**Six-axis industrial robot arm for a rental fleet**

**Who and why**
- A rental firm lends robots to machine shops for loading and unloading. Units are moved often, knocked about and set up by strangers.
- 400 arms a year.

**Work**
- Payload 10 kg, its centre up to 100 mm in front of the tool face; reach 1206 mm
- Hard stops put 230 N on the tool face
- Repeatability ±0.05 mm
- Travel, base to tool, from upper arm upright and forearm level (forward and down positive): ±150°, −80/+110°, −170/+55°, ±150°, ±100°, ±300°
- Speed, same order: 250, 200, 190, 400, 300 and 600°/s
- Holds its position when power drops

**Size and mass**
- At most 100 kg, for a small workshop hoist
- Elbow at most 300 mm wide, to swing between machines
- The last 500 mm, wrist straight, enters a round 180 mm port at any roll angle

**Fits**
- Pedestal: four M12 bolts on a 230 mm square
- Tools: ISO 9409-1-31.5-4-M5
- Separate cabinet on single-phase 230 V; motors at most 2.8 kW together
- At the forearm: two air lines, and 24 V with six signals

**Surroundings**
- Coolant mist and chips: IP54
- Halls at 5 to 40 °C
- No cable or hose outside the arm between base and forearm

**Service**
- Grease and any back-up battery reached with the arm on its pedestal
- Any motor changed with the arm on its pedestal
- Each axis can be set to zero again by eye

**Cost**
- Works cost $9,000 without cabinet
- Tooling $80,000 in all

## Design

**1. Size the drives for the arm held straight out**

The payload weighs 98 N. With its centre 100 mm off the tool face, it asks:
- axis 2: 98.1 × (0.590 + 0.585 + 0.083 + 0.100) = 133 N m; the links add about 190 by estimate
- axis 3: 98.1 × 0.768 = 75 N m; the links add about 40
- axis 5: 98.1 × 0.183 = 18 N m, plus a little for the wrist

| Axis | Motor | Ratio | °/s at 6000 rpm | Rated N m | Holding need, N m |
|---|---|---|---|---|---|
| 1 | 1 kW | 81 | 445 | 200 | none |
| 2 | 1 kW | 153 | 235 | 385 | 323 |
| 3 | 400 W | 161 | 223 | 140 | 115 |
| 4 | 200 W | 60 | 600 | 25 | about 18.4, wrist bent square |
| 5 | 100 W | 101 | 356 | 20 | about 18.4 |
| 6 | 100 W | 50 | 720 | 10 | set by the tool |

The motors add up to 2.8 kW. A spring balancer at axis 2 would allow a smaller motor, but it adds mass and a wearing part, and 323 N m fits without it. Each motor has a spring-applied brake and an absolute encoder.

**2. Hold the shoulder from both sides**

A one-sided shoulder saves a bearing, but every knock on the elbow then goes through the reducer's own bearing. I choose a forked turret with the upper arm's barrel between its cheeks. The near cheek holds the output of reducer 2. The far cheek carries a 130 × 165 × 18 bearing, whose middle is 156 mm from that output's face.

Sixteen M8 screws hold the output on a 122 mm circle. At the 900 N m peak, with friction 0.15, each must clamp 900 / (0.061 × 0.15 × 16) = 6.1 kN. That is 168 MPa on 36.6 mm², light for class 12.9.

**3. Put motor 1 beside its axis, in the base**

Only 74 mm lies between the turret's deck and the barrel, and a 1 kW motor is 138 mm long. So the motor hangs in the base and drives a hollow reducer through gears of 28 and 62 teeth. That leaves the centre free for a cable tube of 34 mm bore.

The price is 0.07 mm of backlash in the gears. At full reach that is 0.07 / 46.5 / 36.57 × 1206 = 0.05 mm from end to end.

**4. Keep the elbow narrow with a belt**

A 400 W motor in line with axis 3, outside the drive hub, would reach 90 + 118 = 208 mm from the middle. With 131 mm on the other side the elbow would be 339 mm wide. I lay the motor across the upper arm below the fork, and a 9 mm toothed belt drives the elbow. Over both covers it is 262 mm.

The input shaft runs in two 6003 bearings, so the belt's pull stays off the strain wave generator.

**5. Give the roll axis a second bearing**

In a hard stop the payload puts 230 × 0.682 = 157 N m on reducer 4. About 9 kg of forearm and wrist, 0.3 m out, adds 9 × 22.6 × 0.3 = 61. The sum of 218 N m is more than the 187 that its bearing may take. A steel stub on the reducer's case therefore carries a 60 × 78 × 10 bearing further forward. I estimate that 140 N m is left for the reducer, still to be tested.

**6. Keep the wrist's motors out of the wrist**

Motor 6 behind the tool flange would avoid a belt and bevel gears. It is 84 mm long, with at most 36 mm free between reducer 6 and the wrist's centre, so axis 5 would need at least 98.1 × 0.231 = 23 N m and has 20. Both 100 W motors lie across the forearm, facing opposite ways, each with a belt under a side cover. Mitre gears take axis 6 round the corner. Bending axis 5 then turns the flange by a fiftieth of its angle, which the controller must take out.

The forearm is 124 × 102 mm at its sides and turns within a 155 mm circle.

**7. Lead everything through the inside**

- Axis 1: the harness twists in the cable tube.
- Axis 2: the motor fills the centre, so the harness runs over a fixed guide, hangs in a bend and winds onto a drum on the arm. I estimate no bend there under 7 cable diameters.
- Axis 3: it passes a hollow stub, clamped with the joint at mid-travel.
- Axis 4: 266 mm between ties twists by 170° each way, 640° a metre. That is hard on sheathed cable, so loose greased cores run here, with the air tubes, in a 16 mm bore.

**8. Choose castings that the tooling money can pay for**

The links are hollow, with bosses and seats at many angles. Welding them from plate means many joints to seal, and milling them from solid wastes most of the block. Die casting needs a die for each of twelve shapes, and $80,000 leaves under $7,000 for each. Sand casting with cores suits 400 a year. It asks for 1.2° of draft and 2.5 mm of stock on machined faces.

The metal is A356 in T6. Motors and reducers already weigh 30 kg. Iron at the same walls is 2.7 times as heavy and would overload axis 2. The links' nominal walls go from 9 mm in the base to 5 mm in the forearm. One forearm cover fits both sides and saves a pattern.

**Making**

- Seven link bodies and five kinds of cover: sand-cast, milled, painted.
- Hubs and stubs: C45, turned and ground at their bearing seats.
- Pinion, centre wheel, input shafts and tool flange: 42CrMo4, turned; the two gears are hobbed and hardened.
- Reducer carrier, spacer and harness drum: turned 6061 aluminium.
- Plates, clamps and brackets: laser-cut, bent where needed; no press tools.
- Ten gaskets: 1 mm NBR, pressed to 0.8 mm.
- Bought: six motors, six reducers, four belts, bearings, seals, most pulleys, mitre gears, connectors and screws.

**Assembly**

1. Build reducer 1, gears and motor 1 on their carrier; lower it into the base.
2. Bolt on the turret through its hatch; fit cable tube and hatch.
3. Lower the upper arm, with reducer 2, between the cheeks. Tighten the bolt ring, then fit motor 2 and the far stub.
4. Build the elbow with reducers 3 and 4, set it in its fork, and add hubs, motors and belts.
5. Add the forearm, with its own cores already tied in, then the wrist, built on the bench.
6. Draw in the rest of the harness, plug it in at the elbow, tie it, and close covers, floor and connector plate.

**Service on a rented arm**

Four grease ports, an inlet and an outlet for each large reducer, are reached from outside. The battery sits behind the connector plate, whose leads let it come back 150 mm. Motors 2 to 6 come out under covers, motor 2 after the harness guide and drum. Each takes its brake with it, so the arm could fall on the fitter: the manual must have the payload taken off first and, for motors 2 and 3, upper arm and forearm both slung from the hoist. Every joint has a pair of zero marks.

**Check against the brief**

- Payload: met for holding; axis 5 is the tightest, at about 92 %: the payload leaves 2 N m of its 20, and the wrist needs about 0.4.
- Reach: met, 30 + 590 + 586 = 1206 mm to the wrist's centre.
- 230 N in hard stops: missed. With the payload's centre 100 mm out, axis 5 needs 230 × 0.183 = 42 N m against a peak of 37, and axis 3 about 270 against 247. Even with the centre on the tool face axis 3 needs 230 × 0.668 + 94 = 248, so wherever the payload's centre lies I have the controller brake more gently, with at most 190 N on the tool face: at 100 mm out that is 190 × 0.183 = 35 N m for axis 5, about 36 with the wrist's own mass, and about 223 for axis 3. Both come within a tenth of their peaks on estimated masses, so neither is shown yet. The stop button, the fence's door and a power cut leave the arm to its spring brakes, which this setting doesn't reach; what they put on axes 3 and 5 is to be tested. So the miss stays open: reducers 3 and 5 need higher peak ratings, or the buyer has to agree to gentler stops and the brakes must be shown to stay under both peaks. Neither is settled yet. The roll joint is to be tested.
- Repeatability: to be tested; the gears of axis 1 alone can use half of the ±0.05 mm.
- Travel: met, ±170, −95/+125, −195/+65, ±170, ±120 and ±360°, each at least 10° past the need.
- Speed: met by the gearing, rated 297, 223, 220, 480, 355 and 705°/s, each at least 11 % above the need; cycles under load to be tested.
- Holding without power: a brake on every motor; slip to be tested.
- Mass: met by estimate. The specified mass is 76 kg, the links add up to about 82, and the limit is 100. Lifting points for the hoist aren't in the model yet; they and the lifting pose have to be worked out.
- Elbow width: met, 262 mm of 300. Port: met, 155 mm of 180 over the last 557 mm, with 500 asked; a plug on the tool socket may stand 27 mm high.
- Pedestal, tool flange, supply, air and signals: met, with four 14 mm holes for M12 on a 230 mm square, four M5 on a 31.5 mm circle round a 40 mm spigot, 2.8 kW of motors where 2.8 is allowed, fed from the 230 V cabinet, two 4 mm air lines, and eight poles for 24 V and six signals.
- IP54: to be tested.
- Heat: to be tested; the far bearing of axis 4 keeps its grip in the aluminium up to about 60 °C.
- No outside lines: met, all run inside from the connector plate to the forearm's outlets.
- Battery and zero marks: met. Grease: met for axes 1 and 2, missed for the other four reducers, which have no ports. Each needs an inlet and a vent within reach on the pedestal; their way through the castings and the reducers' own cases has to be worked out.
- Motor change on the pedestal: missed for axis 1, whose motor comes out downward. The base needs an opening in its side and more height under the motor, so that the pinion can drop clear; both have to be worked out and cost mass and stiffness.
- Works cost and tooling: not costed. Sand castings, laser-cut plates, the shared cover and bought drives serve them, but neither $9,000 nor $80,000 is shown: the parts, and twelve sets of patterns and core boxes, must be priced before release.

Two more weak spots remain. The end stops of axes 1 to 3 are not sized for a loaded arm at full speed. One that breaks lets the arm swing on into whoever stands there, so buffers, screws and the metal behind them must be sized for that energy, perhaps at the cost of some spare travel. The loose cores in axis 4 need a twist life test.

The stronger end stops, changed base, added grease ports and lifting points are not yet in the model below. All of them change castings, and stronger reducers on axes 3 and 5 may too, so all this must be settled before patterns are ordered and before release.

design.py (build123d, millimetres) builds the pieces and their assembly, and ends with product, the parts list, where each made piece names the folder of its shop programs. Its other words: bodies: what moves as one, the first standing still; joins: how the copies of a body hold; joints: a tree, each at 0 in the pose drawn; couples: gears, screws, belts and cables; cables: drawn only; order: each copy with the way it comes from, and how far; show: about six seconds of the product at work; stands: false if it is held, hung or bolted down; mounted: what a wall, door or bench holds; yearly: how many are made in a year; spec: the ratings, loads, sizes and flows of such a product; drives: what moves each axis; tools: tool points with their payload. Part 1 of 5:

FILE: design.py
"""Six-axis industrial arm: 10 kg payload, 1206 mm reach."""

import math
from collections import namedtuple
from functools import cache
from itertools import accumulate

from build123d import *


# ---------------------------------------------------------------- axes
SHOULDER = (-30, 420)  # axis 2: x and z from axis 1 at the floor
UPPER_ARM = 590  # axis 2 to axis 3
ELBOW_RISE = 38  # axis 3 to axis 4
FOREARM = 585  # axis 3 to the wrist centre
FLANGE_OUT = 83  # wrist centre to the tool face
POSE = {2: -13, 3: 0, 5: 22}  # degrees from the upright zero; forward and down are positive
LIMITS = {1: (-170, 170), 2: (-95, 125), 3: (-195, 65), 4: (-170, 170), 5: (-120, 120), 6: (-360, 360)}
SPEEDS = {1: 297, 2: 223, 3: 220, 4: 480, 5: 355, 6: 705}

# ---------------------------------------------------------------- shop sizes
DRAFT = math.tan(math.radians(1.2))
STOCK = 2.5  # left on a casting for machining
LEAD = 0.5  # chamfer at the mouth of a seat
PLAY = 0.04  # off the diameter of a pilot; twice that from 130 across
PIN_FIT = 0.01  # m6 in a reamed hole
GASKET, GASKET_FITTED = 1, 0.8
PITCH = {3: 0.5, 4: 0.7, 5: 0.8, 6: 1, 8: 1.25, 10: 1, 14: 1.5, 16: 1.5}  # M10, M14 and M16 are the fine threads of fittings
CLEARANCE = {3: 3.4, 4: 4.5, 5: 5.5, 6: 6.6, 8: 9, 12: 14}
HEAD = {3: 5.5, 4: 7, 5: 8.5, 6: 10, 8: 13}  # ISO 4762
BUTTON_HEAD = {3: (5.7, 1.65), 4: (7.6, 2.2), 5: (9.5, 2.75)}  # ISO 7380
KEY_SIZE = {3: 2.5, 4: 3, 5: 4, 6: 5, 8: 6}
COUNTERBORE = {3: 6.5, 4: 8, 5: 10, 6: 11, 8: 14}

# ---------------------------------------------------------------- base
FOOT, FOOT_T, FOOT_R = 270, 25, 8
FOOT_HOLES = 230  # square of the four M12 holes
FOOT_PAD, FOOT_RELIEF = 45, 2  # the foot stands on its four corners
FOOT_SIDE_HOLES, FOOT_SIDE_Z = (-40, 0, 40), 13
FOOT_SIDE_PAD = (55, 1.5)  # half its length, height
BOLT_SEAT = (92, 99, 10)  # the flat round each floor bolt starts at this x and y; corner radius
BASE_H, DRUM_R, DRUM_FOOT_R, DRUM_BAND = 223, 147, 134, 20
BASE_WALL = 9
BOX_X, BOX_HALF, BOX_Z, BOX_BEVEL, BOX_BLEND = 205, 66, (20, 200), 11, 12
BOX_WALL, BOX_RIM = 7, 12
BOX_PAD_Y = 69
BOX_PAD = (132, 182, 66, 106)  # accessory pad on each side: x from, to, z from, to
BOX_PAD_HOLES = [(147, 96), (171, 96), (176, 86)]
POST_X, POST_D, POST_Z = 163, 26, 221
LEDGE_Z, LEDGE_T, LEDGE_R = 184, 20, 113.5  # seat of the reducer carrier
FLOOR_HOLE_R, FLOOR_PLATE_D, FLOOR_PLATE_T, FLOOR_SEAT, FLOOR_PCD = 112, 252, 4, 8, 238
REAR_PLATE_T = 4
CONNECTOR, CONNECTOR_FLANGE, CONNECTOR_LEVER = (60, 43, 27), (80, 4), 32.5  # bulkhead housing, size 6B: width, height, depth; flange; reach of its lever
CONNECTOR_AT = (15, 91)
AIR_INLETS = [(-34, 170), (-34, 138)]
MARK_W, MARK_L, MARK_DEEP = 2, 10, 2  # zero marks, a pair across each joint
MARK_PAD = (10, 17, 148.5)  # the pads of axis 1's marks: width, length, face

# ---------------------------------------------------------------- turret
TURRET_Z = BASE_H + 1
HEAD_R, HEAD_FLAT = 95, 136
RING_BOSS = (184, 92, 144)  # the cone under the bolt ring: diameter and y of its foot, diameter of its face
# oval sections: z, x from, x to, near width, far width
TURRET_ROWS = [(220, -147, 147, 147, 147), (237, -147, 147, 147, 147), (255, -147, 147, 147, 147), (290, -146, 147, 141, 152), (322, -141, 139, 135, 166), (356, -138, 120, 150, 190),
               (390, -141, 103, 165, 214), (420, -143, 92, 170, 224), (450, -139, 84, 165, 218), (480, -126, 69, 146, 194), (504, -106, 47, 116, 156), (520, -83, 23, 81, 112)]
TURRET_SIDE = [(-180, 205, 0), (180, 205, 0), (180, 286, 0), (168, 371, -85), (*SHOULDER, HEAD_R), (-165, 318, -69), (-180, 249, 0)]
CHEEK_NEAR, CHEEK_FAR = -82, 84  # inner faces, as cast
SKIM, SKIM_D = 1, 192  # they are faced where the barrel goes in
TURRET_FLOOR = 292
TURRET_WALL = 7
TURRET_FACE, TURRET_SILL = 116, 256  # seat of the end cover
TURRET_COVER = [(*SHOULDER, 91), (-16, 312, 50), (40, 312, 50)]
TURRET_WINDOW, WINDOW_Y, WINDOW_BEVEL = (40, 72, 278, 313, 12), 90, 9  # for the harness, within the gasket: x, z, radius; its back, and the bevel that lets the plugs by
TURRET_COVER_FORM, SCREW_INSET = [(0, 0), (11, 1), (23, 4), (33, 12)], 6.5  # height, inset; from its edge to its screws
LUG = (-171, 11, 247)  # tip, half width, top
TAG_AT, TAG_SIZE, TAG_T, TAG_SCREWS, TAG_Y = (0, 268), (46, 18), 2, 29, -148
RING_SEAT = -106  # floor of the sixteen counterbores

# ---------------------------------------------------------------- upper arm, about axis 2
BARREL_R, BARREL_HALF, BARREL_BLEND = 92, 80, 8
# z, front, rear, half width, bevel
ARM_ROWS = [(0, -66, 89, 72, 13), (45, -64, 96, 71, 13), (90, -57, 98, 69, 13), (135, -49, 99, 66, 13), (180, -43, 99, 64, 13), (225, -39, 98, 63, 13),
            (270, -36, 96, 63, 13), (315, -34, 94, 64, 13), (360, -33, 91, 70, 12), (405, -34, 88, 87, 9), (450, -38, 84, 99, 6), (495, -43, 79, 101, 5),
            (540, -56, 74, 101, 5), (UPPER_ARM, -68, 68, 101, 5)]
ARM_WALL = 6
ARM_FACE, FORK_HALF = 106, 67
CROTCH_Z, CROTCH_HALF = 408, 50
BAY = (25, 424)  # centre of the cover's lower end, over the motor of axis 3
ELBOW_COVER = [(0, UPPER_ARM, 64), (-335, 440, -301), (*BAY, 55)]
ELBOW_COVER_FORM = [(0, 0), (9, 1), (18, 5), (24, 13)]
ELBOW_COVER_SCREWS = [(-51, 615), (-42, 534), (-27, 464), (-10, 391), (70, 405), (68, 479), (61, 555), (46, 625)]
ELBOW_COVER_EYES, EYE_D = [(15, 521), (47, 521)], 14  # tapped bosses for the user's brackets
STOP_AT, STOP_Y, STOP_T = [(-21, 102), (21, 102)], -76, 4
BUFFER_D, BUFFER_H, BUFFER_STUD = 16, 10, 15  # stop bolts, M8
CHEEK_PAD = (10, 12, 70)  # for the zero mark of axis 3, on top of the near cheek: width, length, face
BARREL_EYES = [(-46, -2), (-46, -24)]  # tapped holes in the barrel's front: y, z

# ---------------------------------------------------------------- elbow housing, about axis 3
FOREARM_HALF, FOREARM_HIGH, FOREARM_EDGE = 62, 51, 7
ELBOW_FRONT, ELBOW_UNDER, ELBOW_HALF, ELBOW_BOSS_R = -110, -63, 64, 61
ELBOW_BACK = [(51, ELBOW_RISE + FOREARM_HIGH), (73, -59)]  # ends of the rear cover's slanted seat
ELBOW_SIDE = [(-135, ELBOW_RISE - FOREARM_HIGH, 0), (-78, ELBOW_RISE - FOREARM_HIGH, 22), (-63, -48, 30), (-42, ELBOW_UNDER - 1, 20), (62, ELBOW_UNDER - 1, 20),
              (100, -47, 12), (100, ELBOW_RISE + FOREARM_HIGH, 12), (-135, ELBOW_RISE + FOREARM_HIGH, 0)]
BACK_COVER_H = 29
ELBOW_WALL = 6
ELBOW_STOP_AT = (-78, 15)
ELBOW_EYE_X, ELBOW_EYE_H = -51, 3

# ---------------------------------------------------------------- forearm, about axis 4, x from axis 3
EXTENSION = (-111, -260)
COVER_END, FORK_FACE, TIP_R, WRIST_GAP = -360, 47, 43, 39
COVER_SEAM = 1.2  # before the fork's shoulder, which is a closed wall; the cover's end is as cast
FOREARM_WALL, SHOULDER_WALL = 5, 6
FORK_SIDE = [(-FOREARM, 0, TIP_R), (-445, 700 - FOREARM_HIGH, 700), (-235, -FOREARM_HIGH, 0), (-235, FOREARM_HIGH, 0), (-445, FOREARM_HIGH - 700, 700)]
FORK_COVER_SCREWS = [(-622, 0), *((x, side * z) for x, z in ((-555, 38), (-465, 45), (-375, 45)) for side in (1, -1))]
FORK_COVER_EYES = [(-506, 21), (-506, -21)]
TOOL_SOCKET_X, AIR_OUTLETS = -424, [(-403, 14), (-390, -14)]

# ---------------------------------------------------------------- wrist, about its centre
WRIST_R, WRIST_HALF, NECK_R, NECK_END = 38, 38, 36.5, 51
NOSE_D, NOSE_END, NOSE_CONE = 76, 66, (62, 71)
COLLAR_D, COLLAR_END = 56, 76
SPIGOT_D, RECESS_D, RECESS_H, TOOL_PCD, TOOL_THREAD, TOOL_PIN = 40, 20, 6, 31.5, 5, 5  # ISO 9409-1-31.5-4-M5

# ---------------------------------------------------------------- bought drives: all
# Servo motors, from the flange's face: frame, length, flange, pilot, bolt circle, screw, shaft, its shoulder and end, grams
Motor = namedtuple("Motor", "name frame length flange pilot pcd m shaft shoulder reach grams")
SERVO = "AC servo motor {} 230 V, {} N m, 6000 rpm at most, with shaft seal, 24 V spring brake and 17 bit multi-turn encoder"
MOTOR_1KW = Motor(SERVO.format("1 kW", 3.18), 80, 138, 8, 70, 90, 5, 16, 3, 26, 3300)
MOTOR_400 = Motor(SERVO.format("400 W", 1.27), 60, 118, 6, 50, 70, 4, 14, 5, 29.5, 1650)
MOTOR_200 = Motor(SERVO.format("200 W", 0.64), 60, 98, 6, 50, 70, 4, 14, 5, 27, 1200)
MOTOR_100 = Motor(SERVO.format("100 W", 0.32), 40, 84, 5, 30, 46, 3, 8, 3.5, 18, 600)
MOTOR_PILOT_H, PLUG = 2.5, (12, 8)  # plug: width, height
STATOR_END, BRAKE_END = 0.54, 0.81  # of the motor's length
KEYS = {8: (2, 1.2, 1), 14: (5, 3, 2.3), 16: (5, 3, 2.3)}  # DIN 6885 by shaft: width, depth in the shaft, depth in the hub

# Reducers, from the seat of the case: flange, its screws, body below and above, output, its screws, centre hole, grams
Reducer = namedtuple("Reducer", "name ratio od flange pcd count m body depth top out_d out_z out_pcd out_count out_m hole grams")
REDUCER = {
    1: Reducer("cycloidal reducer, hollow, two-stage, 36.57 to 1, 265 N m, angular-contact output bearings", 36.57, 222, 18, 204, 8, 8, 184, 16, 184, 150, 40, 104, 8, 8, 58, 8500),
    2: Reducer("cycloidal reducer, two-stage, 153 to 1, 412 N m, angular-contact output bearings", 153, 165, 18, 152, 12, 6, 138, 28, 0, 138, 34, 122, 16, 8, 28, 6300),
    3: Reducer("strain wave reducer, flat unit 32, 120 to 1, 151 N m continuous, 247 N m peak, crossed roller bearing", 120, 112, 10, 103, 12, 4, 92, 22, 92, 80, 21, 58, 8, 6, 24, 2300),
    4: Reducer("strain wave reducer, hollow unit 20, 50 to 1, 25 N m, crossed roller bearing for a moment of 187 N m", 50, 95, 8, 84, 12, 3, 74, 25.5, 74, 62, 19, 46, 8, 4, 26, 1330),
    5: Reducer("strain wave reducer, flat unit 17, 100 to 1, 27 N m continuous, 37 N m peak, crossed roller bearing", 100, 66, 6, 59, 8, 3, 52, 15, 52, 46, 10.5, 37, 8, 3, 13, 430),
    6: Reducer("strain wave reducer, flat unit 17, 50 to 1, 11 N m, crossed roller bearing, with input shaft", 50, 72, 6, 65, 8, 3, 54, 15, 57, 54, 15, 47, 6, 3, 11, 520),
}
SEAT = {1: 196, 2: -51, 3: -44, 4: -86, 5: -28.5, 6: -NECK_END}  # where each case seats, along its axis
RUNNING = 0.3  # gap between the parts of a unit
CORD, CORD_Z = 2, -8  # O-rings; their place on the pilots of reducers 1 and 2
FACE_CORD = {1: 76, 2: 104}  # inside diameter of the O-ring in each one's output face, within its bolts
GLAND = (0.8 * CORD, 1.4 * CORD)  # depth and width of an O-ring's groove
MOTOR_SEAT = MOTOR_PILOT_H + GLAND[0]  # motors 1 and 2 close a grease chamber, on an O-ring under their pilot
HOLLOW = {1: (44, 70, 20, 58, 4, 8), 4: (21, 34, 31.5, 27.5, 3, 4.5)}  # hollow inputs: bore, outside, end below the seat, bolt circle, screw, tapped depth
KEYED_INPUT = {2: (16, -36, 7), 3: (14, -17, 12), 5: (8, -13, 2.4)}  # bore, from, to
OUTPUT_RECESS = {3: (40, 3), 5: (22, 9), 6: (30, 2)}
# Interference on the shaft and in the housing. The far bearings of axes 2 to 5 have one ring that slides, since the reducer locates the joint.
# Those of axes 2, 3 and 4 have C3 clearance and go into a warmed casting; the aluminium keeps its grip on them up to 68, 62 and 60 C.
# On the input shafts only the turning inner rings are tight; the small bearings of the wrist have C3 clearance.
BEARING_FIT = {2: (-0.02, 0.08), 3: (-0.02, 0.03), 4: (-0.02, 0.03), 5: (0.01, -0.02), 6: (0.005, -0.01), "hub": (0.01, -0.01)}
FLOAT = 0.5  # between a ring that slides and the shoulder behind it
BEARING = {2: (130, 165, 18), 3: (55, 72, 9), 4: (60, 78, 10), 5: (40, 52, 7), 6: (8, 16, 5), "hub": (17, 35, 10)}  # bore, outside, width

# ---------------------------------------------------------------- axis 1
CARRIER_D, CARRIER_BODY, CARRIER_PCD, CARRIER_Z, DECK_Z = 272, 232, 252, 148, 160
GEAR_MODULE, PINION_TEETH, WHEEL_TEETH = 1.5, 28, 62
BACKLASH = 0.07  # of the pair; half of it comes off the teeth of each
MOTOR_1_X = -GEAR_MODULE * (PINION_TEETH + WHEEL_TEETH) / 2
PINION_HUB, PINION_Z = 26, (151, 163, 174.5)  # hub's end, teeth from, to
WHEEL_Z = (164, SEAT[1] - HOLLOW[1][2], 178)  # teeth from, seat, teeth to
TUBE_D, TUBE_BORE, TUBE_FLANGE, TUBE_T, TUBE_PCD, TUBE_Z = 40, 34, 66, 4, 54, 142
SEAL = (TUBE_D, 52, 7)
TUBE_NOSE = (36.8, 5)  # the lead-in that a 40 mm shaft seal to DIN 3760 asks for: diameter at the end, length
WHEEL_BORE = TUBE_D + 0.8  # it runs so close round the tube that fresh grease goes through the reducer's gears, not up its hollow input
HUB_Z, HUB_R, DECK_UNDER = 252, 84, 244  # the turret's deck
HATCH_D, HATCH_HOLE, HATCH_PCD, HATCH_Z, HATCH_T, HATCH_RISE = 146, 122, 134, 294, 4, 10
POST_SLEEVE = (17, 8)
CARRIER_CORD_Z = 178.5  # between the carrier's screws and its grease inlet

# ---------------------------------------------------------------- grease
# Each cycloidal reducer is filled on its motor's side and flushed through to an outlet on its output's side. All four ports are reached from outside
GREASE_PLUG, ACCESS_PLUG = (10, 8, 5), (14, 10, 7)  # DIN 906: thread, length, key
PLUG_SINK, GREASE_WAY = 1, 6  # a plug lies below its face; bore of the passages
INLET_1_Z, ACCESS_Y, ACCESS_BOSS = 167, 143, 24  # in the carrier's wall, behind a plugged hole in the base's far side
OUTLET_1, OUTLET_1_Z, OUTLET_1_Y, GALLERY = (-19, 27), 244, 144, (70, 2)  # up from a recess in the turret's hub, and along a rib to its far side
INLET_2, GREASE_CHANNEL = (-30, -21.5), (12, 4)  # in the barrel, degrees up from the rear and y; cored in the bulkhead: width, depth
OUTLET_2 = (11.25, -95)  # from the pocket behind the bolt ring, between two bolts, to the cheek's rear edge

# ---------------------------------------------------------------- axis 2
MOTOR_2_Y, MOTOR_2_TURN = -12, 45  # its plugs point so many degrees up from the rear; the harness runs along the next side
RING_POCKET = (96, 88)  # cored, inside the bolt ring
STUB_2 = (155, 6, 134, 120, 144)  # flange, its thickness, pilot, bore, bolt circle
BEARING_2_Y = 62
STOP_OVERRUN = 1.5  # degrees past each limit

# ---------------------------------------------------------------- belts: pitch, width, teeth of belt, motor pulley, driven pulley
Belt = namedtuple("Belt", "pitch width teeth small large")
BELT = {3: Belt(5, 9, 95, 24, 32), 4: Belt(3, 9, 78, 35, 42), 5: Belt(3, 6, 100, 24, 24), 6: Belt(3, 6, 150, 24, 24)}
# The HTD form by pitch: from the pitch line to the belt's land and to its back; depth, root radius, tip radius and half the mouth of a groove; height and radius of a tooth
Form = namedtuple("Form", "land back deep root tip mouth high crown")
BELT_FORM = {3: Form(0.38, 0.8, 1.28, 0.92, 0.25, 1.2, 1.17, 0.87), 5: Form(0.57, 1.2, 2.16, 1.525, 0.43, 1.99, 2.06, 1.49)}
BELT_PLANE = {3: 105.5, 4: -46.8, 5: 52.3, 6: 52.3}
PULLEY_RIM, PULLEY_SIDE = 0.9, 0.3
END_WASHER, SMALL_WASHER = (22, 1.5), (12, 1.5)
SLOT, PLATE_T = 1.5, {3: 4, 4: 4, 5: 3}  # tensioning travel each way; motor plates

# ---------------------------------------------------------------- axis 3
CHEEK_FLOOR, CHEEK_RIM = 82, 12
HUB_3 = (100, 8, 78, 89)  # flange, its thickness, pilot, bolt circle: drive hub and stub alike
STUB_3_BORE = 47
LINER, LINER_FLANGE = (42, 54.5), (66, 3, 58)  # in the stub, flared at both ends: bore, inner end; diameter, thickness, bolt circle
PLATE_3_SCREWS = [(-37, 0), (37, 0), (0, 37)]  # from the motor's axis
PLATE_3 = [(-24, -24, 6.5), (24, -24, 6.5), (36, 0, 6.5), (24, 25, 6.5), (0, 38, 6.5), (-24, 25, 6.5), (-36, 0, 6.5)]
ELBOW_SHAFT = (14, 27.5, 56, 111.5, 16, (42, 102), 20)  # ends' diameter, start, shoulder, end, key length, keys' places, collar
HUB_3_BORE, HUB_3_BOSS = 29, (46, 98)  # behind the bearings' shoulder; diameter and end of the boss
HUB_BEARINGS = (65, 83)  # with the shaft's collar between them, they lie between the hub's shoulder and its circlip
CIRCLIP, CIRCLIP_GROOVE = (1.5, 3.4, 5.4, 2.5, 6.8), (37, 1.6)  # DIN 472 for 35: thickness, back, lugs, their holes, gap; diameter, width
CIRCLIP_Y = HUB_BEARINGS[1] + BEARING["hub"][2]
PULLEY_3 = (22, CIRCLIP_Y, 99, 112)  # hub, its end, teeth from, to

# ---------------------------------------------------------------- axis 4
MOTOR_4_Y, PLATE_4_X, BULKHEAD_X = 10, -30, -38
PLATE_4_SCREWS = [(-22, 37), (22, 37)]  # from the motor's axis
PLATE_4 = [(-24, -24, 6.5), (24, -24, 6.5), (24, 37, 6.5), (-24, 37, 6.5)]
PULLEY_4_END = -42
SLEEVE_D, SLEEVE_BORE, SLEEVE_FLANGE, SLEEVE_T, SLEEVE_PCD, SLEEVE_END = 19, 16, 36, 3, 28, -38
# A stub on the reducer's case carries a second bearing, well ahead of the reducer's own, and the extension runs on it; a spacer inside the stub brings the torque
ROLL_BEARING = 147  # this and the next two lines count forward from axis 3
STUB_4 = (13, 77.5, 111, 114, 62, 56)  # flange's thickness; diameter, floor and end of the cup over the reducer; diameter and bore of the neck
SPACER = (68, 109, 54, 37, 114, 161)  # collar, its end; diameter, bore; seat of the sleeve, end
EXTENSION_MOUTH, EXTENSION_BOSS = (80, 8), 92  # opening and thickness of the rear wall; round the bearing
EXTENSION_WEB, JOINT_PILOT, JOINT_SPIGOT, JOINT_FLANGE = -170, 90, 4, 12
JOINT_SCREWS, JOINT_RIB = (52.5, 39), 6.5  # they run through ribs in the fork's corners; from a screw to its rib's flanks
JOINT_DOWEL = (5, 12, (52.5, 0))  # diameter, length, place
ROLL_PIN = (6, 20, 42)  # the stop, pressed into the stub's flange and flush with its back: diameter, length, radius above the axis
ROLL_TRACK = (8, 4)  # its groove in the extension, whose floor keeps it captive: width, depth
BELT_SLOT = 17  # half the width of the bulkhead's slot, through which the belt is seen and hooked on
BACK_SCREWS = (55, 66)
BELT_COVER, BELT_COVER_T, BELT_WINDOW, BELT_COVER_SCREWS = (-40, 36, -46, 46), 2, (-31, 18, -16, 34), (32.5, 40, (-2.5, 0))

# ---------------------------------------------------------------- axes 5 and 6
PLATE_5_Y, PLATE_5, PLATE_5_SCREWS, FORK_WEB = 38.5, (22, 34), [(0, -28), (0, 28)], 31.5
PULLEY_5_HUB, SHAFT_END, WRIST_SCREW_Y = 48, 56.5, 45
BEND_HUB, BEND_BEARINGS = (44, 2, 20), (31, 42)  # carries the input shaft of axis 5: flange, its thickness, boss
WRIST_DOWEL, PULL_THREAD = (4, 10), (3, 6)  # captive under the bend hub; with that off, a screw draws them and the wrist comes out
DOWEL_SLOT = (4.02, 0.5)  # the front pin stands in a slot along the line of the two, and only clocks the output: width, travel each way
STUB_5 = (24, 18, 31, 39.5, 43)  # pilot, bore, bolt circle, bearing's shoulder, floor of the counterbores
MITRE_MODULE, MITRE_TEETH, MITRE_FACE, MITRE_BACK = 1, 20, 3.5, 20
MITRE_BEARINGS = (MITRE_BACK, 35)  # far apart, against the belt's pull
MITRE_HOUSING, DRIVEN_BEARINGS = (24, 40, 3, 32), (MITRE_BACK, 31)  # carries the driven mitre gear, on the back of reducer 6: body, flange, its thickness, bolt circle
SHAFT_D, SHAFT_COLLAR, SHAFT_START, KEY_L = 8, 10, 8, 6
KEY_PLACES = (14, 52)
SET_SCREW, SET_SCREW_Z = (3, 3), {"pulley": 10, "driven": 4, "gear": 15.5}  # thread and length; opposite the key
PITCH_SHAFT = (15.5, (23, 52))  # start, keys' places
NOSE_BORE, NOSE_LIP, NOSE_SEAT, NOSE_SINK, FLANGE_SEAT = 57.6, (56.6, 63.5), 62, 6, 72.5

# ---------------------------------------------------------------- wiring
CLAMP = (30, 16, 12, 1, 44)  # inside width, height, length, sheet, screw spacing
WRAP = (19, 0.3)  # rubber tape round the harness in each clamp: width, squeeze
BOARD, BOARD_AT, BOARD_SCREWS, STANDOFF_H = (56, 44, 1.6), (16, 156), (24, 18), 8
STANDOFF = (3, 5.5, STANDOFF_H, REAR_PLATE_T, 6)  # thread, across flats, length, stud, tapped depth
BATTERY, BATTERY_AT, BATTERY_SCREWS = (17, 56, 17), (-40, 84), 33
CONNECTOR_CUT, CONNECTOR_SCREWS, CONNECTOR_INSERT = (48, 35), (35, 16), 12
SERVICE = 150  # every lead from the connector plate lets it be drawn back this far
EARTH_AT, EARTH_X = {"plate": (-20, 42), "base": (25, 172), "turret": (66.5, 352)}, 148.5
TERMINAL = (8.5, 0.8, 7.8, 18.3, 4.9)  # ring, its thickness, sleeve from, to, across
EARTH_WASHER = (8, 4.3, 0.6, 12)  # outside, bore, height as fitted, teeth
AIR_PORT = (10, 12, 4, 14)  # thread, across flats, head, length under it
# Each line of the harness: diameter, and place across and above the bundle's middle
LINES = {"power 2": (6, 7.4, 4.4), "encoder 2": (4, 9.3, -0.2), "power 3": (4.5, -9.2, 0), "encoder 3": (4, 6.9, -4), "power 4": (4.5, -6.9, -4), "encoder 4": (4, -6.9, 4),
         "power 5": (4.5, 2.3, -4), "encoder 5": (4, -2.3, -4), "power 6": (4.5, 0, 0), "encoder 6": (4, 4.6, 0), "tool": (4, -4.6, 0), "air 1": (4, -2.3, 4), "air 2": (4, 2.3, 4),
         "earth": (3, 11.5, -4.6)}
BUNDLE = {"base": list(LINES), "turret": list(LINES)[:-1], "arm": list(LINES)[4:-1], "forearm": list(LINES)[6:-1]}  # the lines that go on from each link
# Beyond the elbow's plug the cores lie loose, without braid or sheath, so that each twists by itself; a line's cores are drawn as one strand
CORES_D = 3.2
FOREARM_LINES = {"power 5": (CORES_D, 1.65, -4.6), "encoder 5": (CORES_D, -1.65, -4.6), "power 6": (CORES_D, 0, -1.8), "encoder 6": (CORES_D, 3.3, -1.8), "tool": (CORES_D, -3.3, -1.8),
                 "air 1": (4, -2, 1.6), "air 2": (4, 2, 1.6)}
BUNDLE_REST = 6.3  # from a bracket to the middle of the bundle that lies on it
BARREL_RUN = MOTOR_1KW.frame / 2 + 1 + BUNDLE_REST  # from axis 2
TIE, TIE_NOTCH, STRIP_HALF, BRACKET_SCREWS = (4.8, 1.3), (2, 6), 12, 22  # the ties sit in notches of strips; half the spacing of a bracket's screws
Bracket = namedtuple("Bracket", "t rise length ties")  # sheet; from its screws to the strip's far side; along the strip from its foot
BRACKET = {"elbow": Bracket(1.5, 15, 58, (12, 46)), "forearm": Bracket(1.5, 9, 32, (24,))}
BRACKET_Z = -33  # the screws of the forearm's, from axis 4
# The cheek's bracket reaches down into the arm, so that the harness has a long way from its clamp to twist at axis 3
CHEEK_BRACKET, CHEEK_SLANT, CHEEK_BEND_Z, CHEEK_REACH = (4, 56, 14), 35, 452, 142  # plate; width and length of foot and head; degrees; from the bend to the clamp
CHEEK_SCREWS_Z = 472
WING = (37, 50, 68, 62)  # of the elbow's bracket, for the harness from the arm: y, from, to, tie
ELBOW_PLUG, ELBOW_PLUG_X = (26, 20, 3), (-8, 12, 32)  # passes the tube of axis 1; the forearm's harness parts here, so that the belt of axis 4 comes off

# ---------------------------------------------------------------- the harness's loop across axis 2
# It lies on edge: up and over a guide on the turret, down in a hanging bend, and onto a drum that turns with the arm. Degrees count up from the rear
LOOP_Y = 131.5
GUIDE_R, GUIDE_T, GUIDE_ARC, GUIDE_LEGS = 55, 1.5, (13, 200), (80, 16)  # a rolled strip; its straight ends
GUIDE_FEET, GUIDE_FOOT = (-66, 8), (12, 21, 16)  # their places on those ends; width, length, screw
GUIDE_TIES = (-50, 60, 116, 173)  # along the strip from the start of its arc
SPOOL, SPOOL_FLANGE, SPOOL_END = (70, 64), (116, 5), 143.5  # the drum: outside, bore; diameter, thickness
SPOOL_POST, SPOOL_POST_R, SPOOL_POST_WAYS = (5, 8, 120, 8, 10), 52, (24, 156, 294)  # thread, across flats, length, stud, tapped depth
ANCHOR, POST_TIE_Y = 98, 90  # the tie on the drum, with the arm upright; the one on a post
LOOP_R, LOOP_DROP = 50, 58  # the hanging bend as drawn; each layer hangs deeper than the one inside it, so that all lie close when the drum is full


# ================================================================ sketching helpers
Site = namedtuple("Site", "origin u v way")  # a face to work from: its two directions, and the way out of the metal
X, Y, Z = Vector(1, 0, 0), Vector(0, 1, 0), Vector(0, 0, 1)


def site(way, level=0):
    """A face square to an axis. Places on it are (y, z), (x, z) or (x, y)."""
    u, v, w = {"X": (Y, Z, X), "Y": (X, Z, Y), "Z": (X, Y, Z)}[way[1]]
    return Site(w * level, u, v, w if way[0] == "+" else -w)


def flank(side, level):
    return site("+Y" if side > 0 else "-Y", side * level)


def radial(centre, radius, angle, y):
    """A face that looks away from an axis along y, so many degrees up from +x."""
    way = X.rotate(Axis.Y, -angle)
    return Site(Vector(centre[0], y, centre[1]) + way * radius, Y, way.cross(Y), way)


def at(s, u=0, v=0, h=0):
    return s.origin + s.u * u + s.v * v + s.way * h


def raised(s, h):
    return s._replace(origin=at(s, h=h))


def spot(s, u=0, v=0, h=0):
    return Plane(at(s, u, v, h), x_dir=s.u, z_dir=s.way).location


def ring(pcd, count, start=0, centre=(0, 0)):
    turns = [math.radians(start + 360 * k / count) for k in range(count)]
    return [(centre[0] + pcd / 2 * math.cos(a), centre[1] + pcd / 2 * math.sin(a)) for a in turns]


def grid(u, v, centre=(0, 0)):
    return [(centre[0] + a * u, centre[1] + b * v) for a, b in ((1, 1), (-1, 1), (-1, -1), (1, -1))]


def rounded(corners):
    """An outline is a list of circles (u, v, radius), anticlockwise, that a taut band runs round; a hollow has a negative radius.
    This gives the one of a polygon whose corners (u, v, radius) are rounded."""
    circles = []
    for a, (u, v, r), b in zip(corners[-1:] + corners, corners, corners[1:] + corners):
        come, go = math.atan2(v - a[1], u - a[0]), math.atan2(b[1] - v, b[0] - u)
        turn = (go - come + math.pi) % math.tau - math.pi
        r = math.copysign(r, turn)
        reach, way = r / math.cos(turn / 2), come + turn / 2 + math.pi / 2
        circles.append((u + reach * math.cos(way), v + reach * math.sin(way), r))
    return circles


def oblong(u0, u1, v0, v1, r=0):
    return [(u0 + r, v0 + r, r), (u1 - r, v0 + r, r), (u1 - r, v1 - r, r), (u0 + r, v1 - r, r)]


def hull(circles):
    """The outline of a band drawn taut round all these circles."""
    ways = [(math.cos(math.radians(a)), math.sin(math.radians(a))) for a in range(2, 360, 5)]
    return list(dict.fromkeys(max(circles, key=lambda c: c[0] * u + c[1] * v + c[2]) for u, v in ways))


def arcs(outline, inset=0):
    """The outline moved in by inset, as (start, middle, end, centre, radius) for each corner; straight lines join them."""
    ways = []
    for a, b in zip(outline, outline[1:] + outline):
        ways.append(math.atan2(b[1] - a[1], b[0] - a[0]) - math.asin((b[2] - a[2]) / math.dist(a[:2], b[:2])))
    out = []
    for (u, v, r), come, go in zip(outline, ways[-1:] + ways, ways):
        turn = (go - come) % math.tau if r > 0 else -((come - go) % math.tau) if r < 0 else (go - come + math.pi) % math.tau - math.pi
        sharp = r == 0 or 0 < r <= inset
        reach = (r - inset) / (math.cos(turn / 2) if sharp else 1)
        turns = [come + turn / 2] * 3 if sharp else [come, come + turn / 2, go]
        out.append((*((u + reach * math.sin(a), v - reach * math.cos(a)) for a in turns), (u, v), 0 if sharp else r - inset))
    return out


def loop(s, outline, h=0, inset=0):
    if len(outline) == 1:
        return Wire.make_circle(outline[0][2] - inset, Plane(spot(s, *outline[0][:2], h)))
    corners, edges = arcs(outline, inset), []
    for (a, m, b, _, r), after in zip(corners, corners[1:] + corners):
        if r:
            edges.append(Edge.make_three_point_arc(at(s, *a, h), at(s, *m, h), at(s, *b, h)))
        edges.append(Edge.make_line(at(s, *b, h), at(s, *after[0], h)))
    return Wire(edges)


def prism(s, outline, low, high, inset=0):
    return Solid.extrude(Face(loop(s, outline, low, inset)), s.way * (high - low))


def tapered(s, outline, steps, smooth=False):
    """The outline lofted through steps of (height, inset)."""
    return Solid.make_loft([loop(s, outline, h, inset) for h, inset in steps], ruled=not smooth)


def slab(outline, half, edge=0, inset=0):
    """A side outline drawn out to both sides of the parting at y = 0, with draft; the outline is its widest."""
    body = tapered(site("+Y"), outline, [(-half, inset + half * DRAFT), (0, inset), (half, inset + half * DRAFT)])
    return body.fillet(edge, [e for f in body.faces().filter_by(Axis.Y) for e in f.edges()]) if edge else body


def roof(s, reach=400):
    """All that lies beyond a face, which is pitched from the parting for draft."""
    across = s.u if abs(s.u.Y) < 0.5 else s.v
    corners = [s.origin + Y * y + s.way * h - across * reach for y, h in ((-200, -140 * DRAFT), (0, 60 * DRAFT), (200, -140 * DRAFT), (200, reach), (-200, reach))]
    return Solid.extrude(Face(Wire.make_polygon(corners)), across * 2 * reach)


def turned(profile, s=site("+Z"), centre=(0, 0)):
    """A closed profile of (radius, height) revolved about a place on a face."""
    section = Face(Wire.make_polygon([at(s, centre[0] + r, centre[1], h) for r, h in profile]))
    return Solid.revolve(section, 360, Axis(at(s, *centre), s.way))


def rod(s, centre, d, low, high, top_d=None):
    return turned([(0, low), (d / 2, low), ((top_d or d) / 2, high), (0, high)], s, centre)


def pad(s, outline, depth):
    """A cast pad whose top is the face."""
    return tapered(s, outline, [(-depth, -depth * 2 * DRAFT), (0, 0)])


# ================================================================ machined features
Pocket = namedtuple("Pocket", "site outline high")  # a flat floor on the face, with all above it gone inside the outline
Bore = namedtuple("Bore", "site centre d depth lead over", defaults=(0, 0))  # lead: chamfer of a seat; over: cleared above the face
Spigot = namedtuple("Spigot", "site centre d high reach")  # the face, round a boss that is left standing
Holes = namedtuple("Holes", "site places d depth kind over", defaults=("drill", 0))  # drill, ream, tap, or sink (a counterbore)
Track = namedtuple("Track", "site radius width depth start end")  # a groove round the face's origin, anticlockwise between these degrees


class Mark(Pocket):
    """A zero mark: a groove of the cutter's width."""


class Slot(Pocket):
    """A slot whose flanks guide a pin."""


class Undercut(Bore):
    """A recess that is wider than the bore it is reached through."""


def faced(s, u0, u1, v0, v1, high=12):
    """Everything above the face, with room for a face mill all round."""
    return Pocket(s, oblong(u0 - 45, u1 + 45, v0 - 45, v1 + 45, 40), high)


def tapped(s, places, m, depth):
    return Holes(s, places, m, depth, "tap")


def cleared(s, places, m, depth):
    return Holes(s, places, CLEARANCE[m], depth)


def sunk(floor, places, m, over):
    return Holes(floor, places, COUNTERBORE[m], 0, "sink", over)


def port(face, plug, bore, depth):
    """The thread for a taper plug, and the passage behind it."""
    return [tapped(face, [(0, 0)], plug[0], plug[1] + PLUG_SINK + 2.5), Holes(face, [(0, 0)], bore, depth)]


def zero_mark(face, start, end):
    return Mark(raised(face, -MARK_DEEP), [(*p, MARK_W / 2) for p in (start, end)], MARK_DEEP + 2)


def cutters(f):
    if isinstance(f, Track):
        first, middle, last = (at(f.site, *ring(2 * f.radius, 1, a)[0], -f.depth) for a in (f.start, (f.start + f.end) / 2, f.end))
        return [Solid.extrude(Face(Edge.make_three_point_arc(first, middle, last).offset_2d(f.width / 2)), f.site.way * f.depth)]
    if isinstance(f, Pocket):
        return [prism(f.site, f.outline, 0, f.high)]
    if isinstance(f, Spigot):
        r = f.d / 2
        return [turned([(r, 0), (f.reach, 0), (f.reach, f.high + 1), (r - LEAD - 1, f.high + 1), (r, f.high - LEAD)], f.site, f.centre)]
    if isinstance(f, Bore):
        r = f.d / 2
        mouth = [(r, -f.lead), (r + f.lead, 0), (0, 0)] if f.lead else [(r, f.over), (0, f.over)]
        return [turned([(0, -f.depth), (r, -f.depth), *mouth], f.site, f.centre)]
    r = f.d / 2
    if f.kind == "tap":  # the thread at its major diameter, and the core hole under it
        core, floor = r - PITCH[f.d] / 2, -f.depth - 2 * PITCH[f.d]
        return [turned([(0, floor), (core, floor), (core, -f.depth), (r, -f.depth), (r, f.over), (0, f.over)], f.site, p) for p in f.places]
    return [rod(f.site, p, f.d, -f.depth, f.over) for p in f.places]


def machine(features):
    """Cuts the features, in their order, from the part that is being built."""
    for f in features:
        add(cutters(f), mode=Mode.SUBTRACT)


def threads(features):
    return [{"male": False, "d": f.d, "pitch": PITCH[f.d], "from": list(at(f.site, *p)), "to": list(at(f.site, *p, -f.depth))}
            for f in features if isinstance(f, Holes) and f.kind == "tap" for p in f.places]


def inset_outline(outline, inset):
    return [(u, v, r - inset) for u, v, r in outline]


def shifted(places, u, v):
    return [(p[0] + u, p[1] + v, *p[2:]) for p in places]


def case_ring(n, centre=(0, 0)):
    return ring(REDUCER[n].pcd, REDUCER[n].count, 180 / REDUCER[n].count, centre)


def output_ring(n, centre=(0, 0)):
    return ring(REDUCER[n].out_pcd, REDUCER[n].out_count, 0, centre)


def motor_ring(motor, centre=(0, 0), turn=0):
    return ring(motor.pcd, 4, 45 + turn, centre)


def pitch_radius(belt, teeth):
    return teeth * belt.pitch / math.tau


def belt_centres(belt):
    """The distance between the pulleys at which the belt's pitch line closes."""
    small, large = pitch_radius(belt, belt.small), pitch_radius(belt, belt.large)
    span = belt.teeth * belt.pitch - math.pi * (small + large)
    return (span + math.sqrt(span**2 - 8 * (large - small) ** 2)) / 4


def journal(size):
    return BEARING[size][0] + BEARING_FIT[size][0]


def housing(size):
    return BEARING[size][1] - BEARING_FIT[size][1]


def stop_track(s, centre, radius, deep, start, end):
    """The groove that a buffer runs in, over the top from one stop face to the other (degrees from +u toward +v)."""
    near, far = radius - BUFFER_D / 2 - 1, radius + BUFFER_D / 2 + 2
    a = math.radians(start)
    section = Face(Wire.make_polygon([at(s, centre[0] + r * math.cos(a), centre[1] + r * math.sin(a), h) for r, h in ((near, 2), (far, 2), (far, -deep), (near, -deep))]))
    return Solid.revolve(section, end - start, Axis(at(s, *centre), s.u.cross(s.v)))


def buffer_angles(place):
    """Radius, direction and half the angle that a buffer takes up."""
    radius = math.hypot(*place)
    return radius, math.degrees(math.atan2(place[1], place[0])), math.degrees(math.asin(BUFFER_D / 2 / radius)) + STOP_OVERRUN


# ================================================================ places that pieces share
OUTPUT = {1: SEAT[1] + REDUCER[1].out_z, **{n: SEAT[n] - REDUCER[n].out_z for n in range(2, 7)}}
MOTOR_3_AT = (BAY[0], UPPER_ARM - math.sqrt(belt_centres(BELT[3]) ** 2 - BAY[0] ** 2))
MOTOR_4_AT = (MOTOR_4_Y, ELBOW_RISE - math.sqrt(belt_centres(BELT[4]) ** 2 - MOTOR_4_Y**2))
WRIST_MOTOR_X = {-1: belt_centres(BELT[5]) - FOREARM, 1: belt_centres(BELT[6]) - FOREARM}  # by the side of its belt
AXIS_3, AXIS_4, AXIS_5 = (0, UPPER_ARM), (0, ELBOW_RISE), (-FOREARM, 0)
CARRIER_RING = ring(CARRIER_PCD, 8, 22.5)
FLOOR_RING = ring(FLOOR_PCD, 6, 30)
REAR_SCREWS = [(side * (BOX_HALF - 6), z) for side in (1, -1) for z in (BOX_Z[0] + 12, sum(BOX_Z) / 2, BOX_Z[1] - 17)]
HATCH_RING, TUBE_RING, SLEEVE_RING = ring(HATCH_PCD, 4, 45), ring(TUBE_PCD, 3, 30), ring(SLEEVE_PCD, 3)
STUB_2_RING, HUB_3_RING, STUB_5_RING = ring(STUB_2[4], 6, 0, SHOULDER), ring(HUB_3[3], 6, 0), ring(STUB_5[2], 4, 45)
TURRET_COVER_SCREWS = [ring(2 * (r - SCREW_INSET), 1, way, (x, z))[0] for (x, z, r), ways in zip(TURRET_COVER, ((46, 102, 157, 213), (215,), (280, 0))) for way in ways]
TURRET_COVER_SCREWS += [tuple((a + b) / 2 for a, b in zip(arcs(TURRET_COVER, SCREW_INSET)[0][0], arcs(TURRET_COVER, SCREW_INSET)[2][2]))]  # halfway along the rear side
TAG_HOLES = [(TAG_AT[0] + side * TAG_SCREWS / 2, TAG_AT[1]) for side in (-1, 1)]
CLAMP_X = 58  # on the floor plate
CLAMP_HOLES = [(side * CLAMP[4] / 2, 0) for side in (-1, 1)]
CHEEK_HOLES = shifted(CLAMP_HOLES, BAY[0], CHEEK_SCREWS_Z)
SPOOL_Y, SPOOL_POSTS = MOTOR_2_Y + SPOOL_POST[2], [ring(2 * SPOOL_POST_R, 1, way)[0] for way in SPOOL_POST_WAYS]
GUIDE_ENDS = [radial((0, 0), GUIDE_R, way, LOOP_Y) for way in GUIDE_ARC]
GUIDE_HOLES = [(p.X, p.Z) for p in (at(end, 0, place, GUIDE_FOOT[2]) for end, place in zip(GUIDE_ENDS, GUIDE_FEET))]  # in the turret, in the stub
LINER_RING = ring(LINER_FLANGE[2], 3, 30)
DRIVE_HUB_RING = ring(HUB_3[3], 12)
BRACKET_HOLES = [(side * BRACKET_SCREWS, BRACKET_Z) for side in (-1, 1)]
WRIST_DOWELS = [p for k, p in enumerate(output_ring(5)) if k % 4 == 0]
WRIST_SCREWS = [p for k, p in enumerate(output_ring(5)) if k % 4]
MITRE_RING, ROLL_PIN_AT = ring(MITRE_HOUSING[3], 3, 90), (0, ROLL_PIN[2])
BEND_HUB_SEAT, REDUCER_6_BACK = WRIST_SCREW_Y - BEND_HUB[1], NECK_END - REDUCER[6].depth
INPUT_RING = {n: ring(HOLLOW[n][3], 6) for n in HOLLOW}
PORTS = {"access": Site(Vector(0, ACCESS_Y, INLET_1_Z), X, Z, Y), "inlet 1": Site(Vector(0, CARRIER_BODY / 2, INLET_1_Z), X, Z, Y), "outlet 1": Site(Vector(OUTLET_1[0], OUTLET_1_Y, OUTLET_1_Z), X, Z, Y),
         "inlet 2": radial((0, 0), BARREL_R + 1.5, *INLET_2), "outlet 2": radial(SHOULDER, HEAD_R - 1.5, *OUTLET_2)}


# ================================================================ outer forms of the castings
BACK_TILT = math.atan2(ELBOW_BACK[1][0] - ELBOW_BACK[0][0], ELBOW_BACK[0][1] - ELBOW_BACK[1][1])
BACK_SEAT = Site(Vector(sum(p[0] for p in ELBOW_BACK) / 2, 0, sum(p[1] for p in ELBOW_BACK) / 2), Y,
                 Vector(-math.sin(BACK_TILT), 0, math.cos(BACK_TILT)), Vector(math.cos(BACK_TILT), 0, math.sin(BACK_TILT)))
BACK_HALF = math.dist(*ELBOW_BACK) / 2
BACK_OUTLINE = oblong(-FOREARM_HALF, FOREARM_HALF, 1 - BACK_HALF, BACK_HALF - 1, 8)
TAG = [(TAG_AT[0] + side * (TAG_SIZE[0] - TAG_SIZE[1]) / 2, TAG_AT[1], TAG_SIZE[1] / 2) for side in (-1, 1)]
STOP_PLATE = [(*p, BUFFER_D / 2 + 1) for p in STOP_AT]


def box_outline():
    low, high = BOX_Z
    half = [(BOX_HALF, low, 6), (BOX_HALF, high - BOX_BEVEL, 6), (BOX_HALF - BOX_BEVEL, high, 6)]
    return rounded([(0, low - BOX_HALF * DRAFT, 0), *half, (0, high + BOX_HALF * DRAFT, 0), *((-y, z, r) for y, z, r in half[::-1])])

def box_blends():
    """The coves between the drum and the box's sides; they run out under the bevels."""
    low, high, out = FOOT_T - 2, BOX_Z[1] - BOX_BEVEL - 3, BOX_HALF + 2 * BOX_BLEND
    with BuildPart() as blends:
        add(turned([(0, 10), (DRUM_FOOT_R - 2, 10), (DRUM_R, BASE_H - DRUM_BAND), (0, BASE_H - DRUM_BAND)]))
        add(prism(site("+X"), oblong(-BOX_HALF, BOX_HALF, 10, BASE_H - DRUM_BAND), 100, BOX_X))
        fillet([e for e in blends.edges(Select.NEW) if e.bounding_box().size.Z > high - low], BOX_BLEND)
        add(prism(site("+X"), [(-out, low, 0), (out, low, 0), (out, high - 2 * BOX_BLEND, 0), (0, high + BOX_HALF, 0), (-out, high - 2 * BOX_BLEND, 0)], 90, DRUM_R), mode=Mode.INTERSECT)
        add(prism(site("+X"), oblong(10 - BOX_HALF, BOX_HALF - 10, 0, BASE_H), 80, BOX_X), mode=Mode.SUBTRACT)
    return blends.part


def mark_pad(low, high):
    return pad(flank(-1, MARK_PAD[2]), oblong(-MARK_PAD[0] / 2, MARK_PAD[0] / 2, low, high, 1), 5)


@cache
def base_skin():
    corners, ridge = grid(FOOT / 2, FOOT / 2), FOOT / 2 * (1 + DRAFT)
    with BuildPart() as skin:
        add(slab(oblong(-FOOT, FOOT, -STOCK, FOOT_T + 1), FOOT / 2 + 1, inset=-FOOT / 2 * DRAFT))
        add(turned([(0, 10), (DRUM_FOOT_R + 14, 10), (DRUM_FOOT_R + 14, FOOT_T - 1), (DRUM_FOOT_R - 4, FOOT_T + 17), (0, FOOT_T + 17)]))
        add(prism(site("+Z"), rounded([(ridge, 0, 0), *((x, y, FOOT_R) for x, y in corners[:2]), (-ridge, 0, 0), *((x, y, FOOT_R) for x, y in corners[2:])]), -10, 60), mode=Mode.INTERSECT)
        add(turned([(0, 10), (DRUM_FOOT_R - 2, 10), (DRUM_R, BASE_H - DRUM_BAND), (DRUM_R, BASE_H + STOCK), (0, BASE_H + 30)]))
        add(prism(site("+X"), box_outline(), 100, BOX_X + 10).cut(roof(site("+X", BOX_X + STOCK))))
        add(box_blends())
        add(turned([(0, BOX_Z[1] - 4), (POST_D / 2 + 1, BOX_Z[1] - 4), (POST_D / 2, POST_Z + 1), (0, POST_Z + 3)], centre=(POST_X, 0)))
        for side in (1, -1):
            add(pad(flank(side, BOX_PAD_Y + 2), oblong(*BOX_PAD, 5), 7))
            add(pad(flank(side, FOOT / 2 + FOOT_SIDE_PAD[1]), oblong(-FOOT_SIDE_PAD[0], FOOT_SIDE_PAD[0], 1 - STOCK, FOOT_T - 1, 2), 6))
        add(mark_pad(BASE_H - MARK_PAD[1], BASE_H + 1))
    return skin.part


def oval(z, x0, x1, near, far):
    points = [Vector((x0 + x1) / 2 - (x1 - x0) / 2 * math.cos(k * math.pi / 12), (far if k < 12 else near) * math.sin(k * math.pi / 12), z) for k in range(24)]
    return Wire([Edge.make_spline(points, periodic=True, parameters=list(range(25)))])


@cache
def turret_skin():
    """With the room between the cheeks still filled."""
    sill = TURRET_FACE + STOCK
    with BuildPart() as skin:
        add(Solid.make_loft([oval(*row) for row in TURRET_ROWS]))
        add(slab(TURRET_SIDE, 240), mode=Mode.INTERSECT)
        add(prism(site("-Y", -HEAD_FLAT), oblong(-200, 200, TURRET_ROWS[4][0] - 4, 560), 0, 60), mode=Mode.SUBTRACT)
        add(rod(site("-Y"), SHOULDER, *RING_BOSS[:2], HEAD_FLAT, RING_BOSS[2]))
        add(prism(site("+X"), [(sill + 3, TURRET_SILL + 3, 3), (260, TURRET_SILL - 6, 0), (260, 560, 0), (sill, 560, 0)], -200, 200), mode=Mode.SUBTRACT)
        add(slab(rounded([(LUG[0], TURRET_Z - STOCK, 0), (-135, TURRET_Z - STOCK, 0), (-135, LUG[2] + 10, 0), (LUG[0], LUG[2] - 3, 3)]), LUG[1]))
        add(tapered(site("-Y", TAG_Y - 2), TAG, [(-14, -9), (0, -0.5)]))
        add(mark_pad(TURRET_Z - 1, TURRET_Z + MARK_PAD[1]))
    return skin.part


def turret_gap():
    """The room between the cheeks, which the barrel turns in."""
    return prism(site("+X"), oblong(CHEEK_NEAR, CHEEK_FAR, TURRET_FLOOR, 560, 8), -190, 190)


def arm_section(z, x0, x1, half, bevel, inset=0):
    x0, x1, half, bevel = x0 + inset, x1 - inset, half - inset, max(bevel - inset / 2, 3)
    lean, r = half * DRAFT, 0.8 * bevel
    near = [(x0 + lean, bevel - half, r), (x0 + lean + bevel, -half, r), (x1 - lean - bevel, -half, r), (x1 - lean, bevel - half, r)]
    return loop(site("+Z", z), rounded([(x0, 0, 0), *near, (x1, 0, 0), *((x, -y, r) for x, y, r in near[::-1])]))


@cache
def arm_skin():
    """With the fork still filled."""
    top = Face(arm_section(*ARM_ROWS[-1])).split(Plane.YZ)
    end, crown = BARREL_HALF + STOCK, BARREL_R + BARREL_HALF * DRAFT
    with BuildPart() as skin:
        add(Solid.make_loft([arm_section(*row) for row in ARM_ROWS]))
        add(turned([(0, -end), (BARREL_R, -end), (crown, 0), (BARREL_R, end), (0, end)], site("+Y")))
        fillet(skin.edges(Select.NEW), BARREL_BLEND)
        add(Solid.revolve(top, 180, Axis((0, 0, UPPER_ARM), (0, -1, 0))))
        for side in (1, -1):
            add(tapered(flank(side, ARM_FACE + STOCK), ELBOW_COVER, [(-54, -0.9), (0, 0.2)]))
        add(pad(site("-Y", STOP_Y - 2), [(u, v + drop, r + 1.5) for (u, v, r), drop in zip(STOP_PLATE + STOP_PLATE[::-1], (-20, -20, 0, 0))], 20))
        add(tapered(flank(-1, FORK_HALF), oblong(-CHEEK_PAD[0] / 2, CHEEK_PAD[0] / 2, UPPER_ARM + 55, UPPER_ARM + CHEEK_PAD[2], 1.5), [(-24, -0.6), (CHEEK_PAD[1], 0.2)]))
    return skin.part


def arm_gap():
    """The fork's opening; its floor arches over the motor of axis 3."""
    across = rounded([(-CROTCH_HALF, CROTCH_Z, 6), (CROTCH_HALF, CROTCH_Z, 6), (FORK_HALF, CROTCH_Z + 38, 60), (FORK_HALF, 700, 0), (-FORK_HALF, 700, 0), (-FORK_HALF, CROTCH_Z + 38, 60)])
    arch = [(-40, CROTCH_Z - 12, 0), (100, CROTCH_Z - 12, 0), (100, CROTCH_Z + 8, 0), (*BAY, 50), (-40, CROTCH_Z - 2, 0)]
    return prism(site("+X"), across, -110, 130).cut(prism(site("+Y"), arch, -80, 80))


@cache
def elbow_skin():
    with BuildPart() as skin:
        add(slab(rounded(ELBOW_SIDE), FOREARM_HALF, inset=-FOREARM_HALF * DRAFT))
        fillet([e for f in skin.faces().filter_by(Axis.Y) for e in f.edges()], FOREARM_EDGE)
        for side in (1, -1):
            add(rod(flank(side, 0), (0, 0), 2 * ELBOW_BOSS_R + 2, 50, ELBOW_HALF + 2, 2 * ELBOW_BOSS_R))
        add(turned([(0, -3), (8, -3), (7, 4), (0, 5.5)], site("+Z", ELBOW_BACK[0][1]), (ELBOW_EYE_X, 0)))
        add(roof(site("-X", ELBOW_FRONT - STOCK)), mode=Mode.SUBTRACT)
        add(roof(raised(BACK_SEAT, STOCK)), mode=Mode.SUBTRACT)
    return skin.part


def forearm_section(inset=0):
    """Across the forearm: y and z."""
    half, high, r = FOREARM_HALF - inset, FOREARM_HIGH - inset, max(FOREARM_EDGE - inset, 4)
    ridge = high + half * DRAFT
    return rounded([(0, -ridge, 0), (half, -high, r), (half, high, r), (0, ridge, 0), (-half, high, r), (-half, -high, r)])


@cache
def extension_skin():
    with BuildPart() as skin:
        add(prism(site("+X"), forearm_section(), EXTENSION[1] - 10, EXTENSION[0] + 10))
        add([roof(site("+X", EXTENSION[0] + STOCK)), roof(site("-X", EXTENSION[1] - STOCK))], mode=Mode.SUBTRACT)
    return skin.part


@cache
def fork_skin():
    with BuildPart() as skin:
        add(slab(FORK_SIDE, FOREARM_HALF, FOREARM_EDGE, -FOREARM_HALF * DRAFT))
        add(roof(site("+X", EXTENSION[1] + 4 + STOCK)), mode=Mode.SUBTRACT)
        for side in (1, -1):
            add(tapered(flank(side, FORK_FACE + 2), oblong(-700, COVER_END - 2, -80, 80), [(0, 0), (30, -1)]), mode=Mode.SUBTRACT)
    return skin.part


def fork_gap(half=WRIST_GAP - 2, back=0):
    """Where the wrist swings: the crotch is a wedge that clears the nose at both ends of its range."""
    x = back - FOREARM
    return prism(site("+Y"), rounded([(-680, -70, 0), (x + 94, -70, 0), (x + 46, 0, 45), (x + 94, 70, 0), (-680, 70, 0)]), -half, half)


@cache
def wrist_skin():
    end = WRIST_HALF + 2
    with BuildPart() as skin:
        add(turned([(0, -end), (WRIST_R, -end), (WRIST_R + end * DRAFT, 0), (WRIST_R, end), (0, end)], site("+Y")))
        add(turned([(0, 0), (NECK_R, 0), (NECK_R, NECK_END + 2), (0, NECK_END + 8)], site("-X")))
    return skin.part


def dish(s, outline, form, inset=0):
    """A crowned cover standing on a face, with stock under its rim; inset gives its inside."""
    flare = [(h - inset * h / form[-1][0], i + inset) for h, i in form]
    return tapered(s, outline, [(-STOCK - bool(inset), inset - 0.3), *flare[1:]], smooth=True)


def back_cover_form(inset=0):
    """On z = 0, x across the elbow: an arch with rounded edges."""
    half, rise = BACK_HALF - 1, BACK_COVER_H - GASKET_FITTED
    radius = (half**2 + (rise - 5) ** 2) / (2 * (rise - 5))
    with BuildPart() as form:
        add(rod(site("+X"), (0, rise - radius), 2 * (radius - inset), -70, 70))
        add(tapered(site("+Z"), BACK_OUTLINE, [(-STOCK - bool(inset), inset), (40, inset + 1.5)]), mode=Mode.INTERSECT)
        fillet(form.faces().sort_by(Axis.Z)[-1].edges(), 2 if inset else 4.5)
    return form.part


def fork_cover_form(inset=0):
    """The near cover: its rear end is square against the fork's shoulder."""
    seat, high = flank(-1, FORK_FACE + GASKET_FITTED), FOREARM_HALF - FORK_FACE - GASKET_FITTED - inset
    low = -STOCK - bool(inset)
    with BuildPart() as form:
        add(tapered(seat, FORK_SIDE, [(low, inset - (high - low) * DRAFT), (high, inset)]))
        fillet(form.faces().sort_by(Axis.Y)[0].edges(), FOREARM_EDGE - inset)
        add(tapered(seat, oblong(-700, COVER_END - COVER_SEAM, -80, 80), [(-5, 1.5 * inset), (15, 1.5 * inset + 20 * DRAFT)]), mode=Mode.INTERSECT)
    return form.part


# ================================================================ castings: skin less room, then machined
@cache
def base_room():
    wall = [(DRUM_FOOT_R - BASE_WALL - 1, 24), (DRUM_R - BASE_WALL - 3, LEDGE_Z - LEDGE_T - 6)]
    floor = [(0, -30), (FLOOR_PLATE_D / 2 - STOCK, -30), (FLOOR_PLATE_D / 2 - STOCK, FLOOR_SEAT - STOCK), (FLOOR_HOLE_R, FLOOR_SEAT - STOCK), (FLOOR_HOLE_R, 20)]
    ledge = [(LEDGE_R, LEDGE_Z - LEDGE_T), (LEDGE_R, LEDGE_Z + STOCK), (CARRIER_D / 2 - STOCK, LEDGE_Z + STOCK), (CARRIER_D / 2 - STOCK, BASE_H + 35), (0, BASE_H + 35)]
    half, (low, high) = BOX_HALF - BOX_WALL, BOX_Z
    with BuildPart() as room:
        add(turned([*floor, *wall, *ledge]))
        add(prism(site("+X"), oblong(-half, half, low + BOX_WALL, high - BOX_WALL - 1, 12), DRUM_R + 3, BOX_X - BOX_RIM - 2))
        add(prism(site("+X"), oblong(BOX_RIM - BOX_HALF, BOX_HALF - BOX_RIM, low + BOX_RIM, high - BOX_RIM, 10), DRUM_R + 10, BOX_X + 30))
        add(prism(site("+X"), oblong(-half, half, low + 14, LEDGE_Z - LEDGE_T - 8, 12), 90, DRUM_R + 5))
        add(rod(PORTS["access"], (0, 0), ACCESS_BOSS, CARRIER_BODY / 2 + 2 - ACCESS_Y, 0), mode=Mode.SUBTRACT)
    return room.part
